We need a floor-mounted four-axis palletizing robot arm that we can sell to machine builders. They'll put it at the end of packing lines and beside small machines, inside their own guarding and with their own grippers. It lifts 15 kg including the gripper, mostly cartons up to 400 x 300 mm, and the load has to stay level wherever the arm goes. I want at least 1.55 m of reach from the waist axis. At 1.3 m out, the tool plate must work anywhere from 150 mm to 1 m above the floor. The waist should turn 150° each way. Speeds: 140°/s on the three main axes and 300°/s in bursts at the tool. It should come back to the same spot within 0.2 mm.

Some things are fixed. The tool plate follows ISO 9409-1-63-4-M6. Grippers need air through an 8 mm hose and eight signal wires at the wrist. The arm runs from our existing cabinet: 220 V, 3 kW, four servo drives with 24 V brake outputs. Customers' plinths are 460 mm square, and the cable connections may overhang at the back. Keep the arm under 230 kg. Expect dust and splashing water, so IP54. If a drive runs away, the arm has to stop itself before the load flips or drops. Damaged parts that get swapped afterwards are acceptable.

We plan on 300 a year. I'd like to build the arm for about 7,000 dollars without the cabinet, and the motors and gearing will eat much of that, so watch the rest. How it's made and who makes it is up to you.

## Design

## What sizes the arm

Three cases matter: 15 kg held at full stretch, the stretched arm swinging at the waist, and a drive that runs away. The waist also has to turn 300° in all with every cable passing through it.

## Links long enough to stack

An arm that only just reaches 1.55 m does so at one height. I take a shoulder 185 mm ahead of the waist and 510 mm up, links of 680 and 710 mm, and a tool axis 205 mm ahead of the wrist. With the lower arm 75° forward and the forearm level, that reaches 185 + 657 + 710 + 205 = 1,757 mm. At 1.3 m the tool plate then covers 150 to about 1,140 mm above the floor.

## Keeping the load level and placing the elbow motor

| Choice | Option | Verdict |
|---|---|---|
| Levelling | fifth motor at the wrist | the cabinet has four drives; about 4 kg more out there adds 4 x 9.81 x 1.37 = 54 N m at the shoulder |
| | toothed belts | they stretch and need retensioning |
| | **two parallelograms of rods** | chosen: passive, and level without power |
| Elbow drive | motor at the shoulder with a push rod | another 680 mm linkage with its bearings |
| | **motor at the elbow** | chosen: 6.7 kg there costs only 6.7 x 9.81 x 0.66 = 43 N m |
| Links | welded steel boxes | fixtures, welding hours and stress relief on each |
| | cast aluminium | lighter, but less than half as stiff in the same section |
| | **sand-cast ductile iron** | chosen: hollow links at a low piece price |

The short sides of both parallelograms are 260 mm. Load and wrist turn the housing with 15 x 9.81 x 0.205 + 8 x 9.81 x 0.15 = 42 N m. The top parallelogram goes flat with the forearm 24° above level, so the controller stops at 12°. There the lever is 260 sin 12° = 54 mm and the rod carries 0.78 kN, or 4.4 MPa in a 25 x 2.5 tube. The rods take this moment to the turntable, so the shoulder and elbow drives never feel the 205 mm offset.

## What each axis needs and gets

At full stretch the shoulder holds (15 + 8) x 9.81 x 1.37 for load and wrist, plus about 340 N m for the rest of the arm: about 650 N m. The elbow holds about 215.

| Axis | Needs | Motor and gearing | Continuous / peak |
|---|---|---|---|
| Waist | swings 15 x 1.757² + about 75 = 121 kg m² | 5.7 N m, 103:1 | 460 / 1,225 N m |
| Shoulder | 650 N m | 8 N m x 121 x 0.8 | 770 / 1,960 N m |
| Elbow | 215 N m | 2.4 N m x 126 x 0.8 | 240 / 612 N m |
| Flange | carton of 0.31 kg m² | 1.27 N m, 80:1 | 63 / 137 N m |

No spring or counterweight is needed. The shoulder's brake holds 16 x 121 = 1,936 N m, the elbow's 504. Cycloidal reducers carry the three main joints on their own angular contact bearings, so these three need no separate bearings. A strain wave unit with a crossed roller bearing carries the tool.

The shoulder's peak bends the lower arm's 136 x 54 box, with 6 mm walls and rounded corners, to about 33 MPa. The waist bearing is the tight one: I estimate 1,730 N m of tilt against 1,764 allowed.

## Eleven lines through a turning waist

Four power cables, four encoder cables, air, gripper signals and a switch lead make a 32 mm bundle. The waist motor therefore stands 78 mm beside the axis and drives a hollow reducer through a gear pair, which leaves a 38 mm lined passage.

The straight run is 384 mm. Taking all 165° there would be 430°/m, and the lines are rated for 360. So the bundle goes on into a spiral of 58 mm radius on the floor cover, against two acetal posts, with 920 mm free between clips. Shared evenly, the twist is 179°/m. My cautious estimate for the straight run is 340 to 357.

Outside, a corrugated conduit climbs the lower arm and loops under the elbow. It bends tightly there and is a wearing part. Its radius in motion must be compared with the makers' least, and the loop widened if it falls short.

## Stopping a runaway

Polyurethane buffers meet 0.5° past both limits of waist and shoulder, the elbow's closing limit and the forearm's rise limit.

- **Waist:** a steel post with a 14 mm neck bends to absorb 575 J, and is then changed. The swing alone is ½ x 121 x 3.05² = 563 J, so the drive's push must be worked out too, and the neck resized to suit.
- **Shoulder:** a cast steel ring with two ears catches a tail on the lower arm. At full speed it holds, but the buffer and the shoulder and waist reducers must be changed.
- **Forearm rising:** ½ x 16.5 x 2.7² = 60 J goes into a 48 cm³ buffer that strikes the rocker. The rocker stays level, so one stop serves every lean of the lower arm. A switch opens the stop chain at 13°. I estimate a halt at 17.5°, or 18.6° if the switch fails, short of the 24° where the wrist could flip. That is for the elbow's drive. A shoulder running back lifts the forearm at 165°/s, with the lower arm's mass and a stronger drive behind it, so before release both halts, and the blow on rocker, rods and post, must be worked out for that too. If the forearm comes too near 24° or one of these would give way, stop and linkage must be strengthened together, as a stiffer stop strikes harder. The model doesn't have this strengthening yet.

## Pieces at 300 a year

| Pieces | Material | Process | What it asks of the shape |
|---|---|---|---|
| Pedestal | cast iron | sand cast, milled | 1.2° draft, openings for the core |
| Turntable, lower arm, forearm, rod post | ductile iron | sand cast, milled | draft, 3° on the post; ports hold the links' cores |
| Rocker, wrist housing, shoulder cover, waist lid | aluminium A356 | sand cast, milled | draft, raised seats |
| Shoulder stop ring | 42CrMo4 | sand cast, milled | flat parting, drafted ears |
| Waist stop | S355 | milled | one outline from a block |
| Rocker stub, wrist shaft and bush, rod pins | 42CrMo4 | turned; journals ground, except on the bush | round |
| Waist gears | 16MnCr5 | hobbed, case-hardened, seats ground | room for the hob |
| Tool flange, cable tube, spacers | C45 | turned | round |
| Rods | S235 tubes, S355 studs | sawn, turned, welded | spigots centre the studs |
| Rod eyes | cast steel | investment cast | one casting for both thread hands |
| Small caps, adapter, conduit flange | 6061-T6 | turned | round |
| Tube liner, harness guides | acetal | turned | round |
| Plates, brackets, saddles, shim, gasket | sheet steel, stainless, EPDM | laser, some bent | constant thickness |

Motors, reducers, bearings, seals, buffers and connectors are bought. The encoder board comes from a board house.

## Building and servicing it

The waist reducer goes under the turntable, and both go onto the pedestal. Then follow the shoulder drive, lower arm, forearm with its drive, rocker, wrist and rods. The harness is pulled in before clips and covers close. Opposite threads at the rod ends let the tube turn to level the flange. A 6 mm pin finds each axis's zero. The encoder cells are changed through a hatch with the board connected.

## Check against the brief

- **15 kg, level:** met by the drives; 770 against 650 N m and 240 against 215. I estimate 0.7 mm of sag from the linkage. The waist bearing, at an estimated 98% of its limit, isn't shown to hold and is to be tested: the shoulder's 1,960 N m peak alone exceeds 1,764. The tilt must be worked out and that torque capped to suit, or the reducer enlarged.
- **Reach and height:** met; 1,757 mm against 1,550, and 150 to 1,140 mm at 1.3 m.
- **Waist travel:** met, ±165°. Harness life is to be tested; if the twist exceeds 360°/m, the travel can drop to 150°. The spiral bends a 14 mm cable at 58 / 14 = 4.1 diameters, which its maker must allow in motion, or the spiral must widen.
- **Speeds:** met on the main axes; 175, 165 and 155°/s, and 140 takes at most 140 / 6 x 126 = 2,940 of 3,000 rpm. The flange's 330°/s needs 4,400 rpm, so only in bursts, which the motor's maker must confirm.
- **0.2 mm repeatability:** to be tested. The waist gears' play alone is 0.2 / 59.25 / 32.54 x 1,757 = 0.18 mm at the tool, so approach from one side. Motor and reducer seats must also run true within 0.02 mm, which needs measuring.
- **Runaway:** missed as yet for a shoulder running back, as its halt at the forearm's rise stop and the blow on the linkage aren't worked out. Missed for the flange too, as it has no stop: a runaway could tear off the gripper's hose, so it needs one, or a cut-off of its own. The other cases are to be tested, as the forces of the blows are estimates. After a full-speed rise stop the rocker and its bearings are checked. If the switch fails as well, rocker, bearings and buffer are changed, and the rod post is checked for bending. Past straight down only the controller limits the forearm, until the elbow's closing buffer is met.
- **Tool plate, air, signals:** met; four M6 on 63 mm, an 8 mm hose, eight wires. The plate's rim is 92 mm where the standard has 80, and a gripper that centres on the outside wouldn't go over it. So an 80 mm h8 step, 8 mm long, is turned on the plate's front.
- **Cabinet:** 220 V and four drives met; 3 kW to be tested on the fastest cycle, as the motors total 5.45 kW. Whether its drives give up to 13 A (40 A peak) and its brake outputs 1 A is still to be asked.
- **Plinth:** met, 412 mm square on 460.
- **Mass:** met by estimate. My piece-by-piece sum is about 206 kg against 230, so plan lifting for that until one is weighed.
- **IP54:** to be tested.
- **7,000 dollars:** not costed; quotes for 300 a year must come first. Iron castings, passive levelling and tube rods serve it.

design.py (build123d, millimetres) builds the pieces and their assembly, and ends with product, the parts list, where each made piece names the folder of its shop programs. Its other words: bodies: what moves as one, the first standing still; joins: how the copies of a body hold; joints: a tree, each at 0 in the pose drawn; stops: copies that meet at the end of a range; loops: pins that close a linkage; couples: gears, screws, belts and cables; cables: drawn only; order: each copy with the way it comes from, and how far; show: about six seconds of the product at work; stands: false if it is held, hung or bolted down; mounted: what a wall, door or bench holds; in_place: wound, tied or threaded where it sits; yearly: how many are made in a year; spec: the ratings, loads, sizes and flows of such a product; drives: what moves each axis; tools: tool points with their payload; unit: two parts of one bought reducer or screw; tolerances: datums, sizes and fits that matter, by piece. Part 1 of 5:

FILE: design.py
"""Four-axis palletizing robot arm, 15 kg. The arm points to -x; the motor side is -y, the rod side +y."""

import functools
import math
from typing import NamedTuple

from build123d import *


class Holes(NamedTuple):
    """Like holes in one face; z of the face points out of the metal."""
    face: Location
    at: list
    d: float
    depth: float
    kind: str = "drill"  # drill, ream, tap, or tap through
    seat: tuple = None  # counterbore: diameter, depth
    fine: float = None  # the pitch of a fine thread

    @property
    def pitch(self):
        return self.fine or PITCH[self.d]


class Bore(NamedTuple):
    """A stepped bore from a face inward; each step is (diameter, depth) or (diameter, depth, "H7")."""
    face: Location
    steps: list
    lead: float = 0.8


class Plug(NamedTuple):
    """A round angle plug; its lead leaves at that height and reach."""
    nose: float
    d: float
    neck: float
    height: float
    reach: float
    aside: float  # of its socket, from the middle of the motor's side


class Servo(NamedTuple):
    frame: float
    flange: float
    pilot: float
    pilot_h: float
    circle: float
    screw: int
    shaft: float
    shaft_l: float
    key: float
    end_screw: int
    stator_l: float
    brake_l: float
    encoder_d: float
    encoder_l: float
    rotor_d: float
    plug: Plug


class Cycloid(NamedTuple):
    """Two-stage cycloidal reducer; z = 0 is the seat of its case, the output looks to +z."""
    flange_d: float
    flange_t: float
    pilot: float
    pilot_l: float
    nose: float
    out_d: float
    out_z: float
    spigot: float
    case_circle: float
    case_screw: int
    out_circle: float
    out_screw: int
    sun: float
    hollow: float
    crank_r: float


class Buffer(NamedTuple):
    """A block of polyurethane, with a steel bush under each screw's head."""
    length: float
    width: float
    height: float
    screws: list
    shore: int = 95


class Clip(NamedTuple):
    """A rubber-lined P-clip."""
    d: float
    tab: float
    screw: int


def up(x, y, z, turn=0):
    return Pos(x, y, z) * Rot(0, 0, turn)


def down(x, y, z, turn=0):
    return Pos(x, y, z) * Rot(180, 0, 0) * Rot(0, 0, turn)


def rod_side(x, y, z, turn=0):
    return Pos(x, y, z) * Rot(-90, 0, 0) * Rot(0, 0, turn)


def motor_side(x, y, z, turn=0):
    return Pos(x, y, z) * Rot(90, 0, 0) * Rot(0, 0, turn)


def polar(r, angle, centre=(0, 0)):
    return (centre[0] + r * math.cos(math.radians(angle)), centre[1] + r * math.sin(math.radians(angle)))


def ring(d, count, first=0):
    return [polar(d / 2, first + 360 * k / count) for k in range(count)]


def triples(d):
    """Three groups of three, between the crankshafts of a reducer."""
    return [polar(d / 2, group + step) for group in (60, 180, 300) for step in (-30, 0, 30)]


def grid(dx, dy):
    return [(sx * dx / 2, sy * dy / 2) for sx, sy in ((-1, -1), (1, -1), (1, 1), (-1, 1))]


PITCH = {3: 0.5, 4: 0.7, 5: 0.8, 6: 1.0, 8: 1.25, 10: 1.5, 12: 1.75, 16: 1.5, 20: 1.5}
CLEAR = {3: 3.4, 4: 4.5, 5: 5.5, 6: 6.6, 8: 9, 10: 11, 12: 13.5}
HEAD = {3: 5.5, 4: 7, 5: 8.5, 6: 10, 8: 13, 10: 16, 12: 18}
TAP_RUN = 3  # pitches drilled beyond a blind thread
DRAFT, BLEND = 1.2, 4  # of the castings
SLOPE = math.tan(math.radians(DRAFT))
SLIP = 0.03  # off a spigot's diameter
TIGHT = 0.02  # off the seat of a bearing's cup, or on the journal of its inner ring
DRIVEN = 0.03  # off the hole that a pin is driven into
ZERO_PIN = 6  # it passes through the paired holes or notches of a joint at its zero: arm ahead, lower arm upright, forearm level

# Axes and links
SHOULDER_X, SHOULDER_Z = -185, 510
LOWER_ARM, LEAN = 680, 27
FOREARM, DROOP = 710, 6
SPINDLE_X = -205
LEVER, REAR_ANGLE, FRONT_ANGLE = 260, 16, 156  # short sides of the two parallelograms
ROD_Y = 90
REAR, FRONT = polar(LEVER, REAR_ANGLE), polar(LEVER, FRONT_ANGLE)
SHOULDER = (SHOULDER_X, SHOULDER_Z)
ELBOW = polar(LOWER_ARM, 90 - LEAN, SHOULDER)
PIVOT = polar(FOREARM, 180 + DROOP, ELBOW)
POST_PIN = polar(LEVER, REAR_ANGLE, SHOULDER)
WAIST_RANGE, BACK, FORWARD = 165, 50, 75  # degrees of the waist, and of the lower arm from upright
FOLD, RISE = 33, 12  # the least angle between the links, and the forearm's most above level

# End stops: a buffer is met just past the end of each range. With the full load at full reach it halts the waist from 30 and the shoulder from 50 degrees a second unharmed, and the controller
# slows both to that before their limits. From full speed the waist's stop bends and is changed; the shoulder's holds, but its buffer and the reducers of shoulder and waist are changed
STOP_PLAY, BUFFER_FLOOR, BUFFER_SEAT = 0.5, 4, 9.5
LUG_BUFFER, SMALL_BUFFER = Buffer(50, 30, 22, [(-13, 0), (13, 0)]), Buffer(28, 28, 25, [(0, 0)])
RISE_BUFFER = Buffer(50, 30, 32, [(-10, 0), (10, 0)], 80)  # softer, as the levelling linkage bears its blow


def buffer_taps(face, buffer):
    return Holes(face, buffer.screws, 5, 7.5, "tap")


# Motors and reducers
M17_PLUG, M23_PLUG, MS24_PLUG = Plug(12, 19, 15, 11, 19, -12), Plug(18, 27, 22, 22, 30, -12), Plug(28, 42, 30, 38, 48, -4)
WAIST_SERVO = Servo(100, 10, 95, 3, 115, 8, 19, 45, 6, 6, 108, 34, 70, 18, 52, M23_PLUG)
SHOULDER_SERVO = Servo(130, 12, 110, 5, 145, 8, 22, 36, 6, 6, 142, 46, 90, 26, 66, MS24_PLUG)  # ordered with a short shaft, as is the elbow's
ELBOW_SERVO = Servo(80, 8, 70, 3, 90, 6, 19, 25, 6, 5, 76, 50, 68, 8, 42, M17_PLUG)
WRIST_SERVO = Servo(60, 7, 50, 3, 70, 5, 14, 30, 5, 5, 70, 49, 50, 3, 30, M17_PLUG)
WAIST_RV = Cycloid(222, 20, 182, 18, 182, 150, 50, 90, 204, 8, 122, 10, 60, 47, 53)
SHOULDER_RV = Cycloid(200, 8, 160, 26, 138, 116, 42, 60, 180, 8, 96, 12, 24, 16, 38)
ELBOW_RV = Cycloid(133, 18, 113, 20, 102, 82, 44, 40, 123, 5, 64, 8, 18, 12, 27)
CASE_SCREWS, CASE_FIRST, SPIGOT_H = 12, 15, 4
CORD, CORD_GAP = 1.5, 1.2  # an O-ring between the end of a spigot and the floor of its bore
WAIST_RV_RATIO, SHOULDER_RATIO, ELBOW_RATIO, WRIST_RATIO = 32.54, 121, 126, 80
MODULE, PINION_TEETH, GEAR_TEETH, BACKLASH = 1.5, 25, 79, 0.1
GEAR_CENTRES = MODULE * (PINION_TEETH + GEAR_TEETH) / 2
CENTRE_BEARING = (55, 72, 9)  # 6811, one on each side of the waist's centre gear


def case_dowel(face, g, depth, off=DRIVEN):
    """It clocks a reducer's case, between two of its screws."""
    return Holes(face, [(-g.case_circle / 2, 0)], g.case_screw - off, depth, "ream")


def carrier_dowel(face, g, depth, off=DRIVEN):
    """It clocks a reducer's output, between two groups of its screws."""
    return Holes(face, [(g.out_circle / 2, 0)], 8 - off, depth, "ream")


# Pedestal
FOOT, FOOT_R, FOOT_T, FOOT_PART = 412, 58, 24, 21
RELIEF_W, RELIEF_H = 130, 6
DRUM_R, DRUM_TOP, DRUM_WALL = 179, 259, 8
WELL_WALL = 6.5  # at the rim; above the deck the drum only shrouds the reducer
BOX_X, BOX_W, BOX_TOP, BOX_FLANGE = 295, 224, 252, 12
BOX_MID = (FOOT_PART + BOX_TOP) / 2
BOX_OPENING = (180, 194)
DECK_Z, DECK_T, DECK_BOSS, DECK_BOSS_T = 182, 9, 152, 20
DECK_RING, DECK_RING_Z, DECK_RIBS, DECK_RIB_T, LINTEL_Z = (81, 98), 132, 12, 8, 148  # under the deck a ring round the screws, and ribs from it to the drum
STOP_X, STOP_POCKET, STOP_CORNER, STOP_FLOOR, STOP_UNDER = 204, (44, 132), 9, 180, 162  # the waist stop stands in a pocket that gives it room to bend
FLOOR_COVER, FLOOR_COVER_T, FLOOR_RECESS = 382, 1.5, 9
WAIST_ZERO_ANGLE = -56
WAIST_ZERO_AT, ZERO_BOSS_R, ZERO_BOSS_Z = polar(162, WAIST_ZERO_ANGLE), 8, (255, 265)
PLATE_T, PLATE_SIZE = 4, (212, 226)
BOX_FACE = Pos(BOX_X, 0, BOX_MID) * Rot(90, 90, 0)
PLATE_SCREWS = grid(196, 210) + [(-98, 0), (98, 0), (0, -105), (0, 105)]
ANCHORS = Holes(up(0, 0, FOOT_T), grid(356, 274) + grid(274, 356), 18, FOOT_T, seat=(30, 1.5))
FOOT_DOWELS = Holes(down(0, 0, 0), [(-170, -170), (170, 170)], 12, 12, "ream")
DECK_BORE = Bore(up(0, 0, DECK_Z), [(WAIST_RV.spigot, DECK_BOSS_T, "H7")])
DECK_HOLES = Holes(up(0, 0, DECK_Z), triples(WAIST_RV.out_circle), CLEAR[10], DECK_BOSS_T)
DECK_DOWEL = carrier_dowel(up(0, 0, DECK_Z), WAIST_RV, DECK_BOSS_T, TIGHT)  # grey iron bears less
DECK_OUTLET = Holes(down(0, 0, DECK_Z - DECK_BOSS_T), [polar(67, -120)], 8, DECK_BOSS_T, "tap through")  # for the waist's old grease
DECK_PORTS = Holes(up(0, 0, DECK_Z - 4), ring(290, 6, 30), 8, DECK_T, "tap through")  # the casting is clamped through them; they are plugged
DRAINS = [Holes(Rot(0, 0, angle) * Pos(DRUM_R + 4, 0, DECK_Z + 0.5) * Rot(0, 90, 0), [(0, 0)], 8, 24) for angle in (-46, 46)]  # the well drains to the outside
STOP_DRAIN = Holes(Pos(166, 0, STOP_FLOOR + 4) * Rot(0, -75, 0), [(0, 0)], 8, 18)  # and the stop's pocket into the well
FLOOR_BORE = Bore(down(0, 0, 0), [(FLOOR_COVER + 2, FLOOR_RECESS)])
FLOOR_TAPS = Holes(down(0, 0, FLOOR_RECESS), ring(368, 8, 22.5), 5, 9, "tap")
PEDESTAL_ZERO = Holes(up(0, 0, ZERO_BOSS_Z[0]), [WAIST_ZERO_AT], ZERO_PIN, 12, "ream")
STOP_TAPS = Holes(up(STOP_X, 0, STOP_FLOOR), [(0, -34), (0, 34)], 12, STOP_FLOOR - STOP_UNDER, "tap through")
PLATE_TAPS = Holes(BOX_FACE, PLATE_SCREWS, 5, 8, "tap")
BOX_SIDE_TAPS = Holes(rod_side(BOX_X - 7, BOX_W / 2, FOOT_PART) * Rot(DRAFT, 0, 0), [(0, -156), (0, -211)], 4, 6, "tap")

# Turntable
DISC_R, DISC_BOTTOM, DISC_TOP, DISC_UNDER, WALL = 179, 261, 310, 298, 7
WAIST_SEAT = DECK_Z + WAIST_RV.out_z
SEAT_RING, GEAR_ROOM, GEAR_ROOF, HOOD_FLOOR, FLOOR_Z = 226, 172, 290, 305, 308
MOTOR_PAD, BEARING_BOSS, BEARING_Z = 102, 88, 282
LUG_X, LUG_W, LUG_TOP = -204, 30, 289
BARREL_R, BARREL_IN, BARREL_END, SHOULDER_SEAT = 104, 92, -95, 118
SHOULDER_MOTOR_Y, MOTOR_WALL = 52, 18
DROP_R, DROP_AT, DROP_ANGLE, DROP_BLEND = 42, 122, -60, 170  # teardrop over the motor's plugs
NECK = [(300, 174, -108, 116), (316, 168, -93, 108), (336, 169, -88, 105), (360, 175, -88, 105), (386, 191, -88, 105), (412, 217, -88, 105), (440, 250, -88, 105)]  # height, radius about the waist axis, sides
NECK_REAR, NECK_EDGE = -60, 26
HOOD_W, HOOD_FRONT, HOOD_X, LID_TILT = 184, -76, 191, 21.5
LID_FACE = Pos(58, 0, 483) * Rot(0, LID_TILT, 0)
LID_L, LID_H, LID_WALL, LID_OPENING = 278, 23, 4, (246, 152)
LID_SCREWS = grid(258, 166) + [(0, -83), (0, 83)]
DUCT_X, DUCT_Y, DUCT_TOP, DUCT_CORNER, DUCT_AT, DUCT_PAD = (-74, 36), 158, 428, 72, (-22, 362), 96
POST_Y, POST_PAD = 122, (74, 392, 66, 74)  # x, z, width, height
POST_SCREWS = [(POST_PAD[0] + x - 2, POST_PAD[1] + z) for x, z in grid(28, 30)]
POST_DOWELS, POST_DOWEL = [(97, 414), (97, 370)], (8, 24)
RIB_X, RIB_Y, RIB_W, RIB_TOP = -4, -116, 30, 408
EYE_BOLT = (18, 142)
SIDE_PAD = (84, 343, 84, 56)
SIDE_PAD_Y = -97
COVER_SCREWS = [polar(97.5, a) for a in (0, 90, 180, 255)]
TUBE_D, TUBE_BORE, TUBE_SEAL = 45, 41, (45, 60, 8)
WAIST_PILOT = Bore(down(0, 0, WAIST_SEAT), [(WAIST_RV.pilot, WAIST_RV.pilot_l + 1, "H7")])
WAIST_CASE_TAPS = Holes(down(0, 0, WAIST_SEAT), ring(WAIST_RV.case_circle, CASE_SCREWS, CASE_FIRST), 8, 18, "tap")
WAIST_CASE_DOWEL = case_dowel(down(0, 0, WAIST_SEAT), WAIST_RV, 12)
BEARING_ROOM, TUBE_SEAL_Z = CENTRE_BEARING[2] + 1, BEARING_Z + CENTRE_BEARING[2] + 1 + TUBE_SEAL[2]  # the bearing's outer ring floats
TUBE_SEAT = Bore(down(0, 0, BEARING_Z), [(CENTRE_BEARING[1], BEARING_ROOM, "H7"), (TUBE_SEAL[1], TUBE_SEAL_Z - BEARING_Z, "H7"), (TUBE_D + 2, FLOOR_Z - BEARING_Z, "H7")])  # the last step centres the work on the motor's side
TURNTABLE_ZERO = Holes(up(0, 0, DISC_TOP), [WAIST_ZERO_AT], ZERO_PIN, DISC_TOP - ZERO_BOSS_Z[1], "ream")
WAIST_MOTOR_BORE = Bore(up(GEAR_CENTRES, 0, FLOOR_Z), [(WAIST_SERVO.pilot, WAIST_SERVO.pilot_h + CORD_GAP, "H7"), (46, FLOOR_Z - WAIST_SEAT - 20)])
WAIST_MOTOR_TAPS = Holes(up(GEAR_CENTRES, 0, FLOOR_Z), ring(WAIST_SERVO.circle, 4, 45), 8, FLOOR_Z - GEAR_ROOF, "tap through")
WAIST_GREASE = Holes(up(0, 0, HOOD_FLOOR), [(-10, -56), (-10, 56)], 8, HOOD_FLOOR - GEAR_ROOF, "tap through")
HOOD_PORTS = Holes(up(0, 0, HOOD_FLOOR), [(135, -70), (135, 70)], 8, HOOD_FLOOR - DISC_UNDER, "tap through")  # for clamping, and plugged
SHOULDER_FACE = rod_side(SHOULDER_X, SHOULDER_SEAT, SHOULDER_Z)
SHOULDER_SEAL, ELBOW_SEAL = (34, 50, 7), (30, 42, 7)
SHOULDER_PILOT = Bore(SHOULDER_FACE, [(SHOULDER_RV.pilot, SHOULDER_RV.pilot_l + 1, "H7")])
SHOULDER_CASE_TAPS = Holes(SHOULDER_FACE, ring(SHOULDER_RV.case_circle, CASE_SCREWS, CASE_FIRST), 8, 18, "tap")
SHOULDER_CASE_DOWEL = case_dowel(SHOULDER_FACE, SHOULDER_RV, 12)
SHOULDER_GREASE = Holes(Pos(SHOULDER_X, 86, SHOULDER_Z) * Rot(0, 225, 0) * Pos(0, 0, BARREL_R - 1.5), [(0, 0)], 8, 27, "tap through")
SHOULDER_MOTOR_FACE = motor_side(SHOULDER_X, SHOULDER_MOTOR_Y, SHOULDER_Z, DROP_ANGLE)
SHOULDER_MOTOR_BORE = Bore(SHOULDER_MOTOR_FACE, [(SHOULDER_SERVO.pilot, 6, "H7"), (SHOULDER_SEAL[1], 15, "H7"), (42, MOTOR_WALL)])
SHOULDER_MOTOR_TAPS = Holes(SHOULDER_MOTOR_FACE, ring(SHOULDER_SERVO.circle, 4, 45), 8, 15.5, "tap")
COVER_FACE = motor_side(SHOULDER_X, BARREL_END, SHOULDER_Z)
COVER_TAPS = Holes(COVER_FACE, COVER_SCREWS, 5, 10, "tap")
LID_TAPS = Holes(LID_FACE, LID_SCREWS, 5, 9, "tap")
DUCT_FACE = rod_side(DUCT_AT[0], DUCT_Y, DUCT_AT[1])
DUCT_BORE = Bore(DUCT_FACE, [(56, 12)])
DUCT_TAPS = Holes(DUCT_FACE, ring(78, 4, 45), 5, 8, "tap")
POST_TAPS = Holes(rod_side(0, POST_Y, 0), [(x, -z) for x, z in POST_SCREWS], 8, 16, "tap")
POST_PINS = Holes(rod_side(0, POST_Y, 0), [(x, -z) for x, z in POST_DOWELS], POST_DOWEL[0] - DRIVEN, 10, "ream")
SIDE_TAPS = Holes(motor_side(SIDE_PAD[0], SIDE_PAD_Y, SIDE_PAD[1]), grid(52, 31), 8, SIDE_PAD_Y * -1 - HOOD_W / 2 + WALL, "tap through")
# The arm is hoisted with the lower arm 8 degrees forward and the elbow closed, on a three-leg sling of 1260, 1280 and 1060: from the eye bolt, and from the rigger's M10 eyes in rib and barrel,
# which come out before it runs. The centre of mass then hangs between and 90 below the three, and they bear 21, 43 and 142 kg
EYE_TAP = Holes(up(*EYE_BOLT, DUCT_TOP), [(0, 0)], 10, 22, "tap", (25, 2.5))
RIB_TAP = Holes(up(RIB_X, RIB_Y, RIB_TOP + 1), [(0, 0)], 10, 20, "tap", (20, 1.5))
BARREL_TAP = Holes(up(SHOULDER_X, SHOULDER_MOTOR_Y + MOTOR_WALL / 2, SHOULDER_Z + BARREL_R - 1), [(0, 0)], 10, 21, "tap", (25, 2))

# Shoulder cover
COVER_R, COVER_SIDE, COVER_H, COVER_BEVEL, COVER_WALL, COVER_LUG = 102, 52, 97, 26, 4.5, 9

# Lower arm; rows are (along, inner y, outer y, half width)
ARM_ROWS = [(30, 141, 198, 80), (110, 141, 197, 73), (200, 140, 194, 68), (290, 127, 182, 63), (390, 97, 152, 60),
            (480, 70, 125, 59), (570, 60, 116, 62), (660, 60, 116, 66)]
ARM_WALL, ARM_EDGES = 6, (7, 20)
HUB_R, HUB_Y, HUB_FLOOR, HUB_DISH = 98, (138, 203), 191, 154
SHOULDER_OUT = SHOULDER_SEAT + SHOULDER_RV.out_z
ELBOW_SEAT = 26
ELBOW_OUT = ELBOW_SEAT + ELBOW_RV.out_z
HEAD_R, HEAD_Y, HEAD_FLOOR = 73, (57, 120), 88
ARM_PORTS, PORT_Y = [(181, 38), (543, 40)], (166, 88)
SADDLE_SPAN, SADDLE_PAD, ARM_SADDLES = 60, (78, 26), [(141, 199), (510, 125)]
STUB_PILOT, STUB_CIRCLE = 82, 98
HUB_RECESS = Bore(motor_side(0, HUB_Y[0], 0), [(156, SHOULDER_OUT - HUB_Y[0]), (SHOULDER_RV.spigot, SHOULDER_OUT - HUB_Y[0] + SPIGOT_H + CORD_GAP, "H7")])
HUB_DISH_BORE = Bore(rod_side(0, HUB_Y[1], 0), [(HUB_DISH, HUB_Y[1] - HUB_FLOOR)], 4)
HUB_HOLES = Holes(rod_side(0, HUB_FLOOR, 0), triples(SHOULDER_RV.out_circle), CLEAR[12], HUB_FLOOR - SHOULDER_OUT)
HUB_GREASE = Holes(rod_side(0, HUB_FLOOR, 0), [polar(22, 120)], 8, HUB_FLOOR - SHOULDER_OUT - SPIGOT_H - CORD_GAP, "tap through")
DISH_TAP = Holes(rod_side(0, HUB_FLOOR, 0), [(0, 32)], 5, 10, "tap")
HUB_PAD, HUB_PAD_Y, HUB_PAD_R = (44, 24), 153, 100
HUB_PAD_TAPS = Holes(down(0, HUB_PAD_Y, -HUB_PAD_R), [(-12, 0), (12, 0)], 6, 10, "tap")
HUB_DOWEL = carrier_dowel(HUB_HOLES.face, SHOULDER_RV, HUB_HOLES.depth)
SHOULDER_ZERO_R, ELBOW_ZERO_R = 85, 73
HUB_ZERO = Holes(rod_side(0, HUB_Y[1], 0), [(SHOULDER_ZERO_R, 0)], ZERO_PIN, HUB_Y[1] - HUB_Y[0], "ream")
HEAD_RECESS = Bore(motor_side(0, HEAD_Y[0], LOWER_ARM), [(130, ELBOW_OUT - HEAD_Y[0]), (ELBOW_RV.spigot, ELBOW_OUT - HEAD_Y[0] + SPIGOT_H + CORD_GAP, "H7")])
HEAD_POCKET = Bore(rod_side(0, HEAD_Y[1], LOWER_ARM), [(STUB_PILOT, HEAD_Y[1] - HEAD_FLOOR, "H7")])
HEAD_HOLES = Holes(rod_side(0, HEAD_FLOOR, LOWER_ARM), triples(ELBOW_RV.out_circle), CLEAR[8], HEAD_FLOOR - ELBOW_OUT)
HEAD_DOWEL = carrier_dowel(HEAD_HOLES.face, ELBOW_RV, HEAD_HOLES.depth)
HEAD_ZERO = Holes(rod_side(0, HEAD_Y[1], LOWER_ARM - ELBOW_ZERO_R), [(0, 0)], ZERO_PIN, HEAD_Y[1] - HEAD_Y[0], "ream")
STUB_TAPS = Holes(rod_side(0, HEAD_Y[1], LOWER_ARM), ring(STUB_CIRCLE, 6), 6, 15, "tap")
ARM_SADDLE_TAPS = [Holes(rod_side(0, y, s), [(-SADDLE_SPAN / 2, 0), (SADDLE_SPAN / 2, 0)], 5, 8, "tap") for s, y in ARM_SADDLES]
MARK_PAD, MARK_Y = (119, 58, 30), 138
MARK_TAPS = Holes(motor_side(0, MARK_Y, 0), [(-19, 125), (19, 125), (-10, 110)], 6, 11, "tap through")
# A tail at the back of the hub carries the shoulder's two buffers between the ears of the stop ring; a pad on the front flank meets the elbow's closing buffer
TAIL_T, TAIL_R, TAIL_Y, TAIL_ROOT = 28, (108, 158), (108, 141, 160, 190), (70, 50)
TAIL_TAPS = [buffer_taps(side(sum(TAIL_R) / 2, TAIL_Y[0] + LUG_BUFFER.width / 2, way * TAIL_T / 2), LUG_BUFFER) for side, way in ((up, 1), (down, -1))]
FLANK_PAD, FLANK_AT, FLANK_X = (40, 50), (86, 88), 66  # along and across; from the elbow, and y

# Shoulder stop ring; z = 0 is its outer face, and its ears stand toward the barrel
RING_T, RING_BORE, RING_SEAT = 11, SHOULDER_RV.nose + 0.1, (14, 8)
RING_Y = SHOULDER_SEAT + SHOULDER_RV.flange_t + RING_T
EAR_R, EAR_H, EAR_TIP, EAR_ROOT = 104, RING_Y - TAIL_Y[0], 14, 12  # inner radius, height, width at the tip, blend
EARS = [(FORWARD + STOP_PLAY, 1, 40), (-BACK - STOP_PLAY, -1, 30)]  # the tail's angle where it meets each, the way it then moves, and degrees along the ring
RING_PILOT = Bore(up(0, 0, RING_T), [(RING_BORE, RING_T, "H7")], 0.5)
RING_HOLES = Holes(down(0, 0, 0), ring(SHOULDER_RV.case_circle, CASE_SCREWS, CASE_FIRST), CLEAR[SHOULDER_RV.case_screw], RING_T, seat=RING_SEAT)
RING_DOWEL = case_dowel(down(0, 0, 0), SHOULDER_RV, RING_T, 0)
RING_ZERO = Holes(down(0, 0, 0), HUB_ZERO.at, ZERO_PIN, RING_T, "ream")

# Forearm; rows are (along, half width, half height)
FORE_ROWS = [(20, 46, 71), (100, 46, 62), (220, 45.5, 54), (450, 43, 44), (600, 40.5, 40), (700, 39, 38)]
FORE_WALL, LIP = 5.5, (2, 6)
ELBOW_R, ELBOW_Y, ELBOW_MOTOR_Y, ELBOW_DISH = 79, (-52, 50), -22, 124
NOSE_R, NOSE_Y = 39, 43
FORE_PORTS, PORT_BEVEL = [(158, 56, 45.5), (395, 48, 43), (648, 36, 39)], 2.5  # along, diameter, y of the bevel's rim
FORE_PADS, FORE_PAD = [(283, -48), (558, -44)], (30, 50)
FORE_SADDLE = (252, 50, -12)  # along, y, z
PIVOT_BEARING, PIVOT_SEAL, NOSE_DEPTH = (25, 47, 15), (32, 47, 6), 22  # 32005
ELBOW_PILOT = Bore(rod_side(0, ELBOW_Y[1], 0), [(ELBOW_RV.flange_d + 2, ELBOW_Y[1] - ELBOW_SEAT), (ELBOW_RV.pilot, ELBOW_Y[1] - ELBOW_SEAT + ELBOW_RV.pilot_l + 4, "H7")])
ELBOW_CASE_TAPS = Holes(rod_side(0, ELBOW_SEAT, 0), ring(ELBOW_RV.case_circle, CASE_SCREWS, CASE_FIRST), 5, 14, "tap")
ELBOW_CASE_DOWEL = case_dowel(rod_side(0, ELBOW_SEAT, 0), ELBOW_RV, 10)
FOREARM_ZERO = Holes(rod_side(0, ELBOW_Y[1], -ELBOW_ZERO_R), [(0, 0)], ZERO_PIN, 10, "ream")
ELBOW_MOTOR_FACE = motor_side(0, ELBOW_MOTOR_Y, 0)
ELBOW_MOTOR_BORE = Bore(ELBOW_MOTOR_FACE, [(ELBOW_SERVO.pilot, 4, "H7"), (ELBOW_SEAL[1], 14, "H7"), (36, 24)])
ELBOW_MOTOR_TAPS = Holes(ELBOW_MOTOR_FACE, ring(ELBOW_SERVO.circle, 4, 45), 6, 14, "tap")
ELBOW_GREASE = [Holes(side(0, 7, z), [(0, 0)], 8, ELBOW_R - ELBOW_RV.pilot / 2 + 0.5, "tap through") for side, z in ((up, ELBOW_R), (down, -ELBOW_R))]
NOSE_BORES = [Bore(side(-FOREARM, y, 0), [(PIVOT_BEARING[1] - TIGHT, NOSE_DEPTH, "H7"), (40, NOSE_Y)]) for side, y in ((rod_side, NOSE_Y), (motor_side, -NOSE_Y))]
FORE_PAD_TAPS = [Holes(motor_side(-s, y, 0), [(0, -10), (0, 10)], 6, 9, "tap through") for s, y in FORE_PADS]
FORE_SADDLE_TAPS = Holes(rod_side(-FORE_SADDLE[0], *FORE_SADDLE[1:], 90), [(-SADDLE_SPAN / 2, 0), (SADDLE_SPAN / 2, 0)], 5, 15, "tap through")
FORE_CLIP_TAPS = [Holes(motor_side(-s, y, z, turn), [(0, 0)], 4, 8.5, "tap through") for s, y, z, turn in ((124, -48, 27, -115), (615, -42.5, 22, 180))]
FORE_TOP_TAP = Holes(up(-300, 0, 50), [(0, 0)], 6, 7, "tap through")
# A lug on the rod side carries the buffer that the lower arm meets as the elbow closes, and the switch that sees the rocker's vane if the forearm rises too far
CLOSED = Rot(0, STOP_PLAY - FOLD, 0)  # -x runs down the lower arm where it meets its buffer
LUG_Y, LUG_TOP_Z, LUG_S = (44, 95), 56, (97, 160)
LUG_CHIN, LUG_NOSE = (156, 35), (199, 53)  # along, z
GUSSET_Z, GUSSET_T = 4, 16  # inside, it braces the lug against the far wall
LUG_FACE = FLANK_X + LUG_BUFFER.height + 0.5
CLOSING_TAPS = buffer_taps(CLOSED * Pos(-FLANK_AT[0], FLANK_AT[1], LUG_FACE) * Rot(180 + DRAFT, 0, 0) * Rot(0, 0, 90), LUG_BUFFER)
SWITCH_R, SWITCH_ANGLE, SWITCH_L, SWITCH_Y, SWITCH_GAP = 194, 13, 30, 103, 2
SWITCH_TAP = Holes(Rot(0, SWITCH_ANGLE, 0) * rod_side(-SWITCH_R, LUG_Y[1], 0), [(0, 0)], 8, 26, "tap", fine=1)
SWITCH_WAY = Holes(SWITCH_TAP.face, [(0, 0)], SWITCH_TAP.d - SWITCH_TAP.pitch, LUG_Y[1] - LUG_Y[0] + FORE_WALL)  # for its lead
# A shelf on the lug's end carries the buffer that strikes the rocker as the forearm rises
RISEN = Rot(0, RISE + STOP_PLAY, 0)  # the forearm, seen from the rocker, where they meet
SHELF_S, SHELF_Y, SHELF_Z = (107, 163), 131, 44
RISE_TAPS = buffer_taps(up(-sum(SHELF_S) / 2, LUG_Y[1], SHELF_Z) * Rot(-DRAFT, 0, 0) * Pos(0, SHELF_Y - LUG_Y[1] - RISE_BUFFER.width / 2), RISE_BUFFER)

# Rods, their eyes and pins
EYE_D, EYE_W, SHANK_D, SHANK_L = 48, 26, 28, 70
EYE_BEARING, EYE_RACE, EYE_BALL = (17, 30, 14), 10, 25  # sealed spherical plain bearing GE 17: it lets the pins tilt
EYE_LIP, PIN_LIP = (EYE_W - EYE_RACE) / 2, (EYE_W - EYE_BEARING[2]) / 2
ROD_NUT = (34, 18, 4)  # round, with holes for a pin spanner
ROD_D, ROD_WALL, ROD_THREAD, ROD_END = 25, 2.5, 20, 106
STUD_TIP, STUD_COLLAR, STUD_SPIGOT, STUD_FLATS = 44, 12, 20, (22, 9)  # across the spanner's flats, and their length
BOSS_R, PIN_D, PIN_CAP, PIN_CAP_T, PIN_CIRCLE, BOSS_GAP = 27, 20, 50, 6, 38, 3
BOSS_NEAR, HORN_NEAR = ROD_Y + EYE_W / 2 + BOSS_GAP, ROD_Y - EYE_W / 2 - BOSS_GAP
POST_BOSS, ROCKER_BOSS, HORN_BOSS = 46, 62, 40
EYE_CAP_D, EYE_CAP_T, EYE_CAP_BORE, EYE_CIRCLE = 48, 6, 25, 38
EYE_BORE = Bore(up(0, 0, EYE_W / 2), [(EYE_BEARING[1] - TIGHT, EYE_W - EYE_LIP, "H7"), (26, EYE_W)], 0.5)
EYE_TAPS = Holes(up(0, 0, EYE_W / 2), ring(EYE_CIRCLE, 4, 45), 4, 9.5, "tap")
SHANK_TAP = Holes(Pos(SHANK_L, 0, 0) * Rot(0, 90, 0), [(0, 0)], ROD_THREAD, 32, "tap")
PIN_HOLES = Holes(up(0, 0, PIN_CAP_T), ring(PIN_CIRCLE, 4), CLEAR[5], PIN_CAP_T, seat=(9.5, 2))


def pin_seat(face, length):
    """The reamed bore of a rod pin, and the threads for its flange."""
    return Bore(face, [(PIN_D, length, "H7")], 0.5), Holes(face, ring(PIN_CIRCLE, 4), 5, 11, "tap")


# Rod post
POST_W, POST_T = 43, 24
POST_SEAT = pin_seat(rod_side(POST_PIN[0], BOSS_NEAR + POST_BOSS, POST_PIN[1]), POST_BOSS)
POST_HOLES = Holes(rod_side(0, POST_Y + POST_T, 0), POST_TAPS.at, CLEAR[8], POST_T, seat=(15, 1))
POST_PIN_HOLES = Holes(rod_side(0, POST_Y + POST_T, 0), POST_PINS.at, POST_DOWEL[0], POST_T, "ream")

# Rocker
ROCKER_Y, ROCKER_T, ROCKER_WEB, ROCKER_RIM, ROCKER_EDGE = 149, 30, 26, 8, 23  # its thickness bears the rise stop
ROCKER_HUB_R, ROCKER_HUB_Y, ROCKER_CAP_D, ROCKER_CAP_T = 46, (132, 186), 82, 6
ROCKER_WINDOWS = [([(-232, 103), (-18, 89), (-64, 6)], (17, 22, 9)), ([(24, 84), (262, 74), (52, 8)], (18, 16, 6))]
ROCKER_BEARING, ROCKER_SEAL = (30, 55, 17), (38, 55, 5)  # 32006
STUB_FLANGE, STUB_FLANGE_T, STUB_SHOULDER, STUB_END = 114, 10, 138, 188
VANE, VANE_ANGLE = (22, 35), SWITCH_ANGLE + RISE + 1.5  # it opens the switch 1 degree past the controller's limit
STRIKER_FACE = RISEN * RISE_TAPS.face * Pos(0, 0, RISE_BUFFER.height)
STRIKER_ENDS, STRIKER_Y, STRIKER_INSET = (-46, 34), 98, 2  # a ledge behind the top bar meets the forearm's buffer
STRIKER_RIB_W, STRIKER_RIB_Y, STRIKER_RIB_END, STRIKER_RAMP = 20, 125, 0, 9  # a rib leads from the front boss through the ledge, and runs out over the hub
ROCKER_BORE = Bore(motor_side(0, ROCKER_HUB_Y[0], 0), [(ROCKER_BEARING[1] - TIGHT, ROCKER_HUB_Y[1] - ROCKER_HUB_Y[0], "H7")])  # both cups sit in it, against a circlip and two spacers between them
SPACER_D, SPACER_BORE, SPACER_T = ROCKER_BEARING[1] - 0.1, 48, 3  # the abutment and the room for the cage that a 32006 needs behind its cup
CIRCLIP_Y, CIRCLIP_T, CIRCLIP_W, CIRCLIP_GROOVE = STUB_SHOULDER + ROCKER_BEARING[2] + SPACER_T, 2, 5, (58, 2.15)  # DIN 472, 55 x 2
ROCKER_CAP_SPIGOT, NUT_RECESS = 1.5, (48, 4.5)  # the cap is hollow over the locknut
ROCKER_CAP_TAPS = Holes(rod_side(0, ROCKER_HUB_Y[1], 0), ring(70, 4, 45), 5, 11, "tap")
ROCKER_SEATS = [pin_seat(rod_side(x, BOSS_NEAR + ROCKER_BOSS, z, 45), ROCKER_BOSS) for x, z in (REAR, FRONT)]
STUB_HOLES = Holes(up(0, 0, STUB_FLANGE_T), STUB_TAPS.at, CLEAR[6], STUB_FLANGE_T, seat=(11, 6.5))
ROCKER_CAP_HOLES = Holes(up(0, 0, ROCKER_CAP_T), ROCKER_CAP_TAPS.at, CLEAR[5], ROCKER_CAP_T, seat=(9.5, 2))

# Wrist
WRIST_Y, WRIST_WALL, HORN_WALL, CHEEK_R, CHEEK_IN = 56, 8, 20, 42, 45
NOSE_SLANT = [(-26, -53), (6, -12), (42, 76), (58, 118)]  # y, z along the open edge of the nose
WRIST_BOTTOM, WRIST_FLOOR, WRIST_RIM, WRIST_KINK = -102, -85, -53, -122
HORN_WINDOW = ([(-196, 72), (-182, -53), (-72, -53)], (10, 14, 10))
PIVOT_CAP, PIVOT_CAP_T, PIVOT_CIRCLE, PIVOT_SEAT, BUSH_SEAT = 80, 6, 62, 32, 44
ADAPTER_D, ADAPTER_T, ADAPTER_PILOT, ADAPTER_H = 114, 9, 82, 18  # the motor's seat stands above the housing's floor
WRIST_SEAL, WRIST_SEAL_DEPTH = (25, 35, 7), 15
WAVE_D, WAVE_T, WAVE_BODY, WAVE_L, WAVE_PILOT, WAVE_CIRCLE, WAVE_OUT = 110, 16, 89, 35, 67, 99.5, 76
WAVE_SCREWS, WAVE_SPIGOT, WAVE_SPIGOT_H = ring(WAVE_CIRCLE, 10), 30, 3
TOOL_D, TOOL_T = 92, 16
SPINDLE_FACE = down(SPINDLE_X, 0, WRIST_BOTTOM)
SPINDLE_BORE = Bore(SPINDLE_FACE, [(ADAPTER_PILOT, WRIST_FLOOR - WRIST_BOTTOM, "H7")])
SPINDLE_TAPS = Holes(SPINDLE_FACE, WAVE_SCREWS, 5, 11.5, "tap")
WAVE_DOWEL_AT, NOTCH_AT = (0, WAVE_CIRCLE / 2), polar(TOOL_D / 2, 18)
SPINDLE_DOWEL = Holes(SPINDLE_FACE, [WAVE_DOWEL_AT], 5 - DRIVEN, 8, "ream")
AIR_TAP, TOOL_SOCKET_TAP = (Holes(up(-138, y, WRIST_FLOOR), [(0, 0)], d, WRIST_FLOOR - WRIST_BOTTOM, "tap through") for y, d in ((-30, 8), (18, 16)))  # for the gripper's air and signals
WRIST_DRAIN = Holes(up(-135, -8, WRIST_FLOOR), [(0, 0)], 10, WRIST_FLOOR - WRIST_BOTTOM)
CHEEK_FACES = (rod_side(0, WRIST_Y + 1, 0), motor_side(0, -WRIST_Y - 1, 0))
CHEEK_BORES = [Bore(face, [(d, WRIST_Y + 1 - CHEEK_IN, "H7")]) for face, d in zip(CHEEK_FACES, (PIVOT_SEAT, BUSH_SEAT))]
CHEEK_TAPS = [Holes(face, ring(PIVOT_CIRCLE, 4), 5, WRIST_Y + 1 - CHEEK_IN, "tap through") for face in CHEEK_FACES]
TIE_TAP = Holes(motor_side(-110, -WRIST_Y, -58), [(0, 0)], 6, WRIST_WALL, "tap through")
WRIST_EDGE = [(-166, WRIST_RIM), polar(CHEEK_R + 2, 122)]  # the top of the wall on the motor side
EDGE_ANGLE = math.degrees(math.atan2(WRIST_EDGE[1][1] - WRIST_RIM, WRIST_EDGE[1][0] - WRIST_EDGE[0][0]))
WRIST_CLIP_TAP = Holes(Pos(WRIST_EDGE[0][0], NOSE_SLANT[0][0], WRIST_RIM) * Rot(0, -EDGE_ANGLE, 0) * Rot(DRAFT, 0, 0) * Pos(88, -25.5) * Rot(0, 0, 90), [(0, 0)], 4, 9.5, "tap")
HORN_SEAT = pin_seat(motor_side(FRONT[0], HORN_NEAR - HORN_BOSS, FRONT[1]), HORN_BOSS)
PIVOT_CAP_HOLES = Holes(up(0, 0, PIVOT_CAP_T), ring(PIVOT_CIRCLE, 4), CLEAR[5], PIVOT_CAP_T, seat=(9.5, 3.5))
SHAFT_JACK_TAPS, BUSH_JACK_TAPS = (Holes(up(0, 0, PIVOT_CAP_T), ring(PIVOT_CIRCLE, 2, first), 5, PIVOT_CAP_T, "tap through") for first in (45, 135))
ADAPTER_HOLES = Holes(up(0, 0, ADAPTER_T), WAVE_SCREWS, CLEAR[5], ADAPTER_T)
ADAPTER_DOWEL = Holes(up(0, 0, ADAPTER_T), [(0, -WAVE_DOWEL_AT[1])], 5, ADAPTER_T, "ream")
ADAPTER_TAPS = Holes(up(0, 0, ADAPTER_T + ADAPTER_H), ring(WRIST_SERVO.circle, 4, 45), 5, 10.5, "tap")
# The tool face has the pattern of ISO 9409-1-63-4-M6
TOOL_CIRCLE, TOOL_RECESS, TOOL_SEAT = 63, (40, 6), (WAVE_SPIGOT, WAVE_SPIGOT_H + CORD_GAP)
TOOL_STEP = (80, 8)  # turned to h8, for grippers that centre on the outside
TOOL_TAPS = Holes(up(0, 0, TOOL_T), ring(TOOL_CIRCLE, 4, 45), 6, 10, "tap")
TOOL_DOWEL = Holes(up(0, 0, TOOL_T), ring(TOOL_CIRCLE, 1), 6, 7, "ream")
TOOL_HOLES = Holes(up(0, 0, TOOL_T), ring(64, 8, 22.5), CLEAR[6], TOOL_T, seat=(11, 7))
TOOL_CLOCK = Holes(up(0, 0, TOOL_T), [(-32, 0)], 5 - DRIVEN, TOOL_T, "ream")  # its dowel stands in the reducer's output
TOOL_GREASE = Holes(up(0, 0, TOOL_T - TOOL_RECESS[1]), [(0, 0)], 10, TOOL_T - TOOL_RECESS[1] - TOOL_SEAT[1], "tap through")  # a key reaches the motor's end screw through it
PIVOT_SHIM, PIVOT_SHIM_BORE = 0.5, 45  # under the bush, chosen from 0.3 to 1 for the bearings' preload

# Waist gears and cable tube
GEAR_W, GEAR_BORE, GEAR_SEAT, GEAR_Z, SLEEVE_FLANGE = 14, 56, 7, 264, 106
GEAR_CIRCLE = 94  # the gear's screws and their driver pass outside the centre bearing; the reducer is ordered with its input flange to suit
PINION_W, PINION_HUB, SHAFT_SHOULDER, KEY_OUT = 18, 32, 6, 2.5
GEAR_HOLES = Holes(up(0, 0, GEAR_W), ring(GEAR_CIRCLE, 6), CLEAR[5], GEAR_W, seat=(9.5, 5.5))
PINION_Z = FLOOR_Z - WAIST_SERVO.shaft_l - 0.5
TUBE_FLANGE, TUBE_FLANGE_T, TUBE_TOP = 78, 5, 314
TUBE_Z = DECK_Z - SPIGOT_H
LINER_D, LINER_BORE, LINER_OUT = TUBE_BORE + 0.08, 38, 4  # an acetal liner hangs on its collar and stands out of both ends: it keeps the harness off the tube and its edges
LINER_L = TUBE_TOP - TUBE_Z + TUBE_FLANGE_T + LINER_OUT
TUBE_RING, TUBE_GROOVE = (43, 2), (2.2, 5, 43.8)  # its O-ring; the groove's ends and diameter

TUBE_HOLES = Holes(down(0, 0, -TUBE_FLANGE_T), ring(64, 4, 45), CLEAR[5], TUBE_FLANGE_T)

# Conduit, its flange and saddles; connectors and board
CONDUIT, SADDLE_BORE, SADDLE_T, SADDLE_W = 42.5, 42, 1.5, 16  # the saddles nip the conduit
DUCT_FLANGE, DUCT_FLANGE_T, GLAND_THREAD = 94, 5, 50
DUCT_HOLES = Holes(up(0, 0, DUCT_FLANGE_T), DUCT_TAPS.at, CLEAR[5], DUCT_FLANGE_T)
# The waist stop's neck stays straight under the drive's peak. It takes the 575 J of a runaway by bending 28 degrees, which passes 3.7 kN m at most to the arm
STOP_FOOT, STOP_NECK, STOP_ROOT, STOP_HEAD = (40, 100, 16), 14, 8, (34, 34)
STOP_H, STOP_BUFFER_R = LUG_TOP + 2 - STOP_FLOOR, 196
STOP_ANGLE, STOP_OFFSET = 180 - WAIST_RANGE - STOP_PLAY, LUG_W / 2 + SMALL_BUFFER.height  # each side of its post is parallel to the lug that meets it
STOP_HOLES = Holes(up(0, 0, STOP_FOOT[2]), STOP_TAPS.at, CLEAR[12], STOP_FOOT[2])
BUMPER_TAPS = [buffer_taps(Pos(-STOP_X, 0) * Rot(0, 0, way * STOP_ANGLE) * side(STOP_BUFFER_R, -way * STOP_OFFSET, STOP_H - SMALL_BUFFER.width / 2 - 1), SMALL_BUFFER) for side, way in ((rod_side, 1), (motor_side, -1))]
SOCKETS, SOCKET_CUT, SOCKET_SCREWS = [(-40, -36), (40, -36)], (36, 86), grid(32, 103)  # Han 16B bulkhead housings
EARTH_AT, PLATE_WASHER = (0, -84), (10, 5.3, 0.6)  # toothed washers under the plate's screws earth the pedestal
BOARD_AT, BOARD_SIZE, BOARD_T, BOARD_HOLES, STANDOFF = (0, 58), (130, 66), 1.6, grid(120, 56), 20
BOARD_PLUGS, BOARD_PLUG_Y, BOARD_TRUNK_Y = (-45, -15, 15, 45), -24, -10
CELL_AT, CELL_PEGS, CELL_PEG_D = (5, 10), [(2.75, -6), (49.25, 6)], 2.64  # Keystone 2460 holders, on the board's back
HATCH_AT, HATCH, HATCH_COVER, HATCH_T = (0, 62), (126, 36), (152, 62), 3  # the cells are changed through it, with the board connected
HATCH_SCREWS, GASKET_T, GASKET_SET = grid(140, 50) + [(0, -25), (0, 25)], 2, 1.65
HATCH_TAPS = Holes(up(*HATCH_AT, PLATE_T), HATCH_SCREWS, 4, PLATE_T, "tap through")
COVER_HOLES = Holes(up(0, 0, COVER_LUG), COVER_SCREWS, CLEAR[5], COVER_LUG)
LID_HOLES = Holes(up(0, 0, COVER_LUG), LID_SCREWS, CLEAR[5], COVER_LUG)
SOCKET_TAPS = Holes(up(0, 0, PLATE_T), [(x + dx, y + dy) for x, y in SOCKETS for dx, dy in SOCKET_SCREWS], 4, PLATE_T, "tap through")
STANDOFF_HOLES = Holes(up(0, 0, PLATE_T), [(BOARD_AT[0] + x, BOARD_AT[1] + y) for x, y in BOARD_HOLES], 4.2, PLATE_T)
EARTH_HOLE = Holes(up(0, 0, PLATE_T), [EARTH_AT], 6, PLATE_T)
UNIONS, UNION_THREAD, UNION_HOLE = [(76, -12), (76, -56)], 14, 14.5  # for the gripper's air and the waist's old grease
VENT_TAP = Holes(up(0, 0, PLATE_T), [(-76, -12)], 8, PLATE_T, "tap through")

# A clip on a bracket grips the harness at each end of the length that twists
BRACKET_W, BRACKET_T, BRACKET_FOOT, BRACKET_TIP, BRACKET_SCREWS = 30, 4, 46, 10, [(0, -22), (0, -38)]
BASE_CLIP_H, WAIST_CLIP_H = 95, 170
HARNESS_CLIP, SLEEVE_CLIP, CLIP_T, CLIP_W = Clip(31, 32, 5), Clip(26, 23, 4), 2, 12
CLIP_AT, SLEEVE_CLIP_AT = ((clip.tab, clip.d / 2 + CLIP_T) for clip in (HARNESS_CLIP, SLEEVE_CLIP))
BASE_BRACKET, WAIST_BRACKET = Pos(0, -27) * Rot(0, 180, 0), up(-CLIP_AT[0], -CLIP_AT[1], HOOD_FLOOR)
BASE_BRACKET_TAPS = Holes(BASE_BRACKET, BRACKET_SCREWS, 4, PLATE_T, "tap through")
WAIST_BRACKET_TAPS = Holes(WAIST_BRACKET, BRACKET_SCREWS, 4, 6, "tap")
# Under the tube the sleeved harness lies in a spiral, on the floor cover and against two acetal posts that hang from the deck's ports
WAIST_SLEEVE_D, SPIRAL_R, SPIRAL_FIRST = 35, 58, 195
GUIDE_D, GUIDE_L, GUIDE_PORTS = 16, 156, (3, 4)
GUIDE_TAP = Holes(up(0, 0, 0), [(0, 0)], DECK_PORTS.d, 18, "tap")


# Features

def cut(*features):
    """Cuts bores and holes into the part that is being built. Threads are plain, at their major diameter."""
    tools = []
    for f in features:
        if isinstance(f, Bore):
            outline, top = [(0, 0.5)], 0.5
            for k, (d, depth, *fit) in enumerate(f.steps):
                lead = f.lead if fit or not k else 0
                outline += [(d / 2 + lead, top)] + [(d / 2 + lead, 0)] * (not k) + [(d / 2, min(top, 0) - lead)] * bool(lead) + [(d / 2, -depth)]
                top = -depth
            tools.append(f.face * turned(outline + [(0, top)]))
            continue
        r, outline = f.d / 2, [(0, 0.5)]
        outline += [(f.seat[0] / 2, 0.5), (f.seat[0] / 2, -f.seat[1]), (r, -f.seat[1])] if f.seat else [(r, 0.5)]
        if f.kind == "tap":
            core, end = r - f.pitch / 2, f.depth + TAP_RUN * f.pitch
            outline += [(r, -f.depth), (core, -f.depth), (core, -end), (0, -end)]
        else:
            outline += [(r, -f.depth), (0, -f.depth)]
        tools += [f.face * Pos(*p) * turned(outline) for p in f.at]
    add(tools, mode=Mode.SUBTRACT)


def turned(outline):
    """A solid of revolution about z, from (radius, z) corners."""
    return Solid.revolve(Face(Wire.make_polygon([(r, 0, z) for r, z in outline])), 360, Axis.Z)


def rounded(corners, radii):
    """A face in the xy plane from its corners, each rounded by its radius."""
    face = Face(Wire.make_polygon(corners))
    face = face if face.normal_at().Z > 0 else Face(Wire.make_polygon(corners[::-1]))
    for corner, r in zip(corners, radii):
        if r:
            face = face.fillet_2d(r, [face.vertices().sort_by_distance(Vector(*corner))[0]])
    return face


def belt(circles):
    """The face that a belt round the circles (x, y, r) encloses; they are listed counter-clockwise."""
    ways = [math.degrees(math.atan2(b[1] - a[1], b[0] - a[0]) - math.acos((a[2] - b[2]) / math.dist(a[:2], b[:2])))
            for a, b in zip(circles, circles[1:] + circles[:1])]
    edges = []
    for k, (a, b) in enumerate(zip(circles, circles[1:] + circles[:1])):
        start, turn = ways[k - 1], (ways[k] - ways[k - 1]) % 360
        edges.append(Edge.make_three_point_arc(*(polar(a[2], start + turn * f, a) for f in (0, 0.5, 1))))
        edges.append(Edge.make_line(polar(a[2], ways[k], a), polar(b[2], ways[k], b)))
    return Face(Wire(edges))


def slab(outline, y0, y1, draft=DRAFT):
    """An outline in (x, z), drawn from y0 to y1 and narrowing by the draft."""
    face = motor_side(0, y0, 0) * outline
    face = face if face.normal_at().Y * (y1 - y0) > 0 else -face
    return Solid.extrude_taper(face, (0, y1 - y0, 0), draft) if draft else Solid.extrude(face, (0, y1 - y0, 0))


def oblong(x, z, width, height, r):
    return rounded([(x + dx, z + dz) for dx, dz in grid(width, height)], [r] * 4)


def boss(x, z, r, y0, part, y1, edge=0):
    """A round boss along y, drafted both ways from the parting."""
    r0, r1 = r - (part - y0) * SLOPE, r - (y1 - part) * SLOPE
    corners = [(0, y0), (r0, y0)] + [(r, part)] * (y0 < part < y1) + [(r1, y1), (0, y1)]
    section = rounded(corners, [0, edge] + [0] * (y0 < part < y1) + [edge, 0])
    return Pos(x, 0, z) * Solid.revolve(section, 360, Axis.Y)


def roof(height, sign=1):
    """All that lies above (or below) a face at that height, drafted both ways from y = 0."""
    corners = [(-400, height - sign * 400 * SLOPE), (0, height), (400, height - sign * 400 * SLOPE), (400, height + sign * 400), (-400, height + sign * 400)]
    return Solid.extrude(Face(Wire.make_polygon([(-500, y, z) for y, z in corners])), (1000, 0, 0))


# Pedestal

def pedestal_plan():
    with BuildSketch() as plan:
        Circle(DRUM_R + (DRUM_TOP - FOOT_PART) * SLOPE - 0.5)
        Rectangle(BOX_X + 40, BOX_W, align=(Align.MIN, Align.CENTER))
        fillet(plan.vertices().filter_by(lambda v: 100 < v.X < 200), 22)
    return plan.face()


@functools.cache
def pedestal_outside():
    plan = Pos(0, 0, FOOT_PART) * pedestal_plan()
    with BuildPart() as part:
        extrude(plan, BOX_TOP - FOOT_PART, taper=DRAFT)
        fillet(part.edges().group_by(Axis.Z)[-1], 8)
        root = DRUM_R + (DRUM_TOP - FOOT_T) * SLOPE
        add(Solid.revolve(Rot(90, 0, 0) * rounded([(0, FOOT_PART), (root + 12, FOOT_PART), (root + 12, FOOT_T), (root, FOOT_T), (DRUM_R, DRUM_TOP), (0, DRUM_TOP)], [0, 0, 0, 10, 0, 0]), 360, Axis.Z))
        foot = Pos(0, 0, FOOT_PART) * oblong(0, 0, FOOT, FOOT, FOOT_R)
        extrude(foot, FOOT_T - FOOT_PART, taper=35)
        extrude(foot, FOOT_PART, dir=(0, 0, -1), taper=DRAFT)
        for turn in (0, 90):
            with BuildSketch(Plane.XZ.rotated((0, 0, turn))):
                Trapezoid(RELIEF_W + 2 * RELIEF_H, RELIEF_H, 45, align=(Align.CENTER, Align.MIN))
            extrude(amount=FOOT, both=True, mode=Mode.SUBTRACT)
    return part.part


def zero_boss():
    """Inside drum and skirt, round the waist's zero holes."""
    x, y = WAIST_ZERO_AT
    return belt([(x, y, ZERO_BOSS_R), (1.1 * x, 1.1 * y, ZERO_BOSS_R + 4)])


@functools.cache
def pedestal_well():
    """The well in which the waist reducer stands."""
    r = DRUM_R - WELL_WALL
    section = rounded([(0, DECK_Z), (DECK_BOSS / 2, DECK_Z), (DECK_RING[1], DECK_Z - 4), (r - 3, DECK_Z - 4), (r, DRUM_TOP), (r, DRUM_TOP + 9), (0, DRUM_TOP + 9)], [0, 0, 0, 6, 0, 0, 0])
    with BuildPart() as part:
        add(Solid.revolve(Rot(90, 0, 0) * section, 360, Axis.Z))
        add(Solid.extrude_taper(Pos(0, 0, ZERO_BOSS_Z[0]) * zero_boss(), (0, 0, DECK_Z - 9 - ZERO_BOSS_Z[0]), -DRAFT), mode=Mode.SUBTRACT)
    return part.part


def stop_pocket():
    return Solid.extrude_taper(Pos(0, 0, STOP_FLOOR) * oblong(STOP_X, 0, *STOP_POCKET, STOP_CORNER), (0, 0, DRUM_TOP - STOP_FLOOR), -DRAFT)


@functools.cache
def pedestal_room():
    under, boss_z, (inner, outer) = DECK_Z - 4 - DECK_T, DECK_Z - DECK_BOSS_T, DECK_RING
    r = DRUM_R + DRUM_TOP * SLOPE - DRUM_WALL
    section = rounded([(0, -9), (r, -9), (r - (under + 9) * SLOPE, under), (outer, under), (outer - 2, DECK_RING_Z), (inner + 2, DECK_RING_Z), (inner, boss_z), (0, boss_z)], [0, 0, 8, BLEND, 3, 3, 2, 0])
    rib = slab(rounded([(outer - 6, DECK_RING_Z + 1), (DRUM_R - 2, LINTEL_Z + 1), (DRUM_R - 2, under + 1), (outer - 6, under + 1)], [0] * 4), -DECK_RIB_T / 2, DECK_RIB_T / 2, 0)
    with BuildPart() as part:
        low = FOOT_PART + DRUM_WALL
        extrude(Pos(0, 0, low) * oblong(195, 0, 2 * (BOX_X - BOX_FLANGE - 195) + 9, BOX_W - 2 * DRUM_WALL, 8), BOX_TOP - DRUM_WALL - low, taper=DRAFT)
        split(bisect_by=Plane.YZ.offset(BOX_X - BOX_FLANGE), keep=Keep.BOTTOM)
        add(turned([(0, LINTEL_Z), (DRUM_R + 2, LINTEL_Z), (DRUM_R, DRUM_TOP), (0, DRUM_TOP)]), mode=Mode.SUBTRACT)
        add(Solid.revolve(Rot(90, 0, 0) * section, 360, Axis.Z))
        with PolarLocations(0, DECK_RIBS, 180 / DECK_RIBS):
            add(rib, mode=Mode.SUBTRACT)
        extrude(Pos(0, 0, STOP_UNDER) * oblong(STOP_X - 12, 0, STOP_POCKET[0] + 2 * DRUM_WALL + 24, STOP_POCKET[1] + 2 * DRUM_WALL, STOP_CORNER + DRUM_WALL), BOX_TOP - STOP_UNDER, mode=Mode.SUBTRACT)
        extrude(BOX_FACE * Pos(0, 0, 9) * oblong(0, 0, *BOX_OPENING, 12), -BOX_FLANGE - 12)
    return part.part


def make_pedestal():
    with BuildPart() as part:
        add(pedestal_outside())
        split(bisect_by=Plane.YZ.offset(BOX_X), keep=Keep.BOTTOM)
        add([pedestal_well(), pedestal_room(), stop_pocket()], mode=Mode.SUBTRACT)
        cut(FLOOR_BORE, DECK_BORE)
        cut(ANCHORS, FOOT_DOWELS, FLOOR_TAPS, DECK_HOLES, DECK_DOWEL, DECK_OUTLET, DECK_PORTS, *DRAINS, STOP_DRAIN, STOP_TAPS, PLATE_TAPS, BOX_SIDE_TAPS, PEDESTAL_ZERO)
        add(STOP_DRAIN.face * down(0, 0, -STOP_DRAIN.depth) * Solid.make_cone(STOP_DRAIN.d / 2, 0, 0.3 * STOP_DRAIN.d), mode=Mode.SUBTRACT)  # the drill's point
    return part.part


# Turntable

def teardrop(r, centre=(0, 0)):
    """A circle drawn out to a tip: straight on one flank, hollow on the other."""
    tip, small, far, near = polar(DROP_AT, DROP_ANGLE), DROP_R + r - BARREL_R, BARREL_R + DROP_BLEND, DROP_R + DROP_BLEND
    straight = DROP_ANGLE + math.degrees(math.acos((BARREL_R - DROP_R) / DROP_AT))
    leaves = DROP_ANGLE - math.degrees(math.acos((DROP_AT ** 2 + far ** 2 - near ** 2) / (2 * DROP_AT * far)))
    pole = polar(far, leaves)
    meets = math.degrees(math.atan2(pole[1] - tip[1], pole[0] - tip[0]))
    arcs = [((0, 0), r, straight, leaves + 360), (pole, far - r, leaves + 180, meets + 180), (tip, small, meets, straight)]
    edges = [Edge.make_three_point_arc(*(polar(radius, angle, about) for angle in (a, (a + b) / 2, b))) for about, radius, a, b in arcs]
    return Pos(*centre) * Face(Wire([*edges, Edge.make_line(polar(small, straight, tip), polar(r, straight))]))


def lid_point(along, above=0):
    p = (LID_FACE * Pos(along, 0, above)).position
    return (p.X, p.Z)


def hood_outline(inset):
    rear = HOOD_X - inset
    top = lid_point((rear - LID_FACE.position.X + (inset + 2) * math.sin(math.radians(LID_TILT))) / math.cos(math.radians(LID_TILT)), -inset * 1.6 - 2)
    corners = [(HOOD_FRONT + inset, 300), (rear - 33, 300), (rear, 352), (rear, top[1]), lid_point(-230 + inset * 2.2, -inset * 1.6 - 2)]
    return rounded(corners, [0, 0, 80, 0, 0])


def lid_flange():
    x, y = LID_L / 2 - 1, HOOD_W / 2 - 0.2
    return LID_FACE * rounded([(-x, -y), (x, -y), (x + 2, 0), (x, y), (-x, y), (-x - 2, 0)], [10, 10, 0, 10, 10, 0])
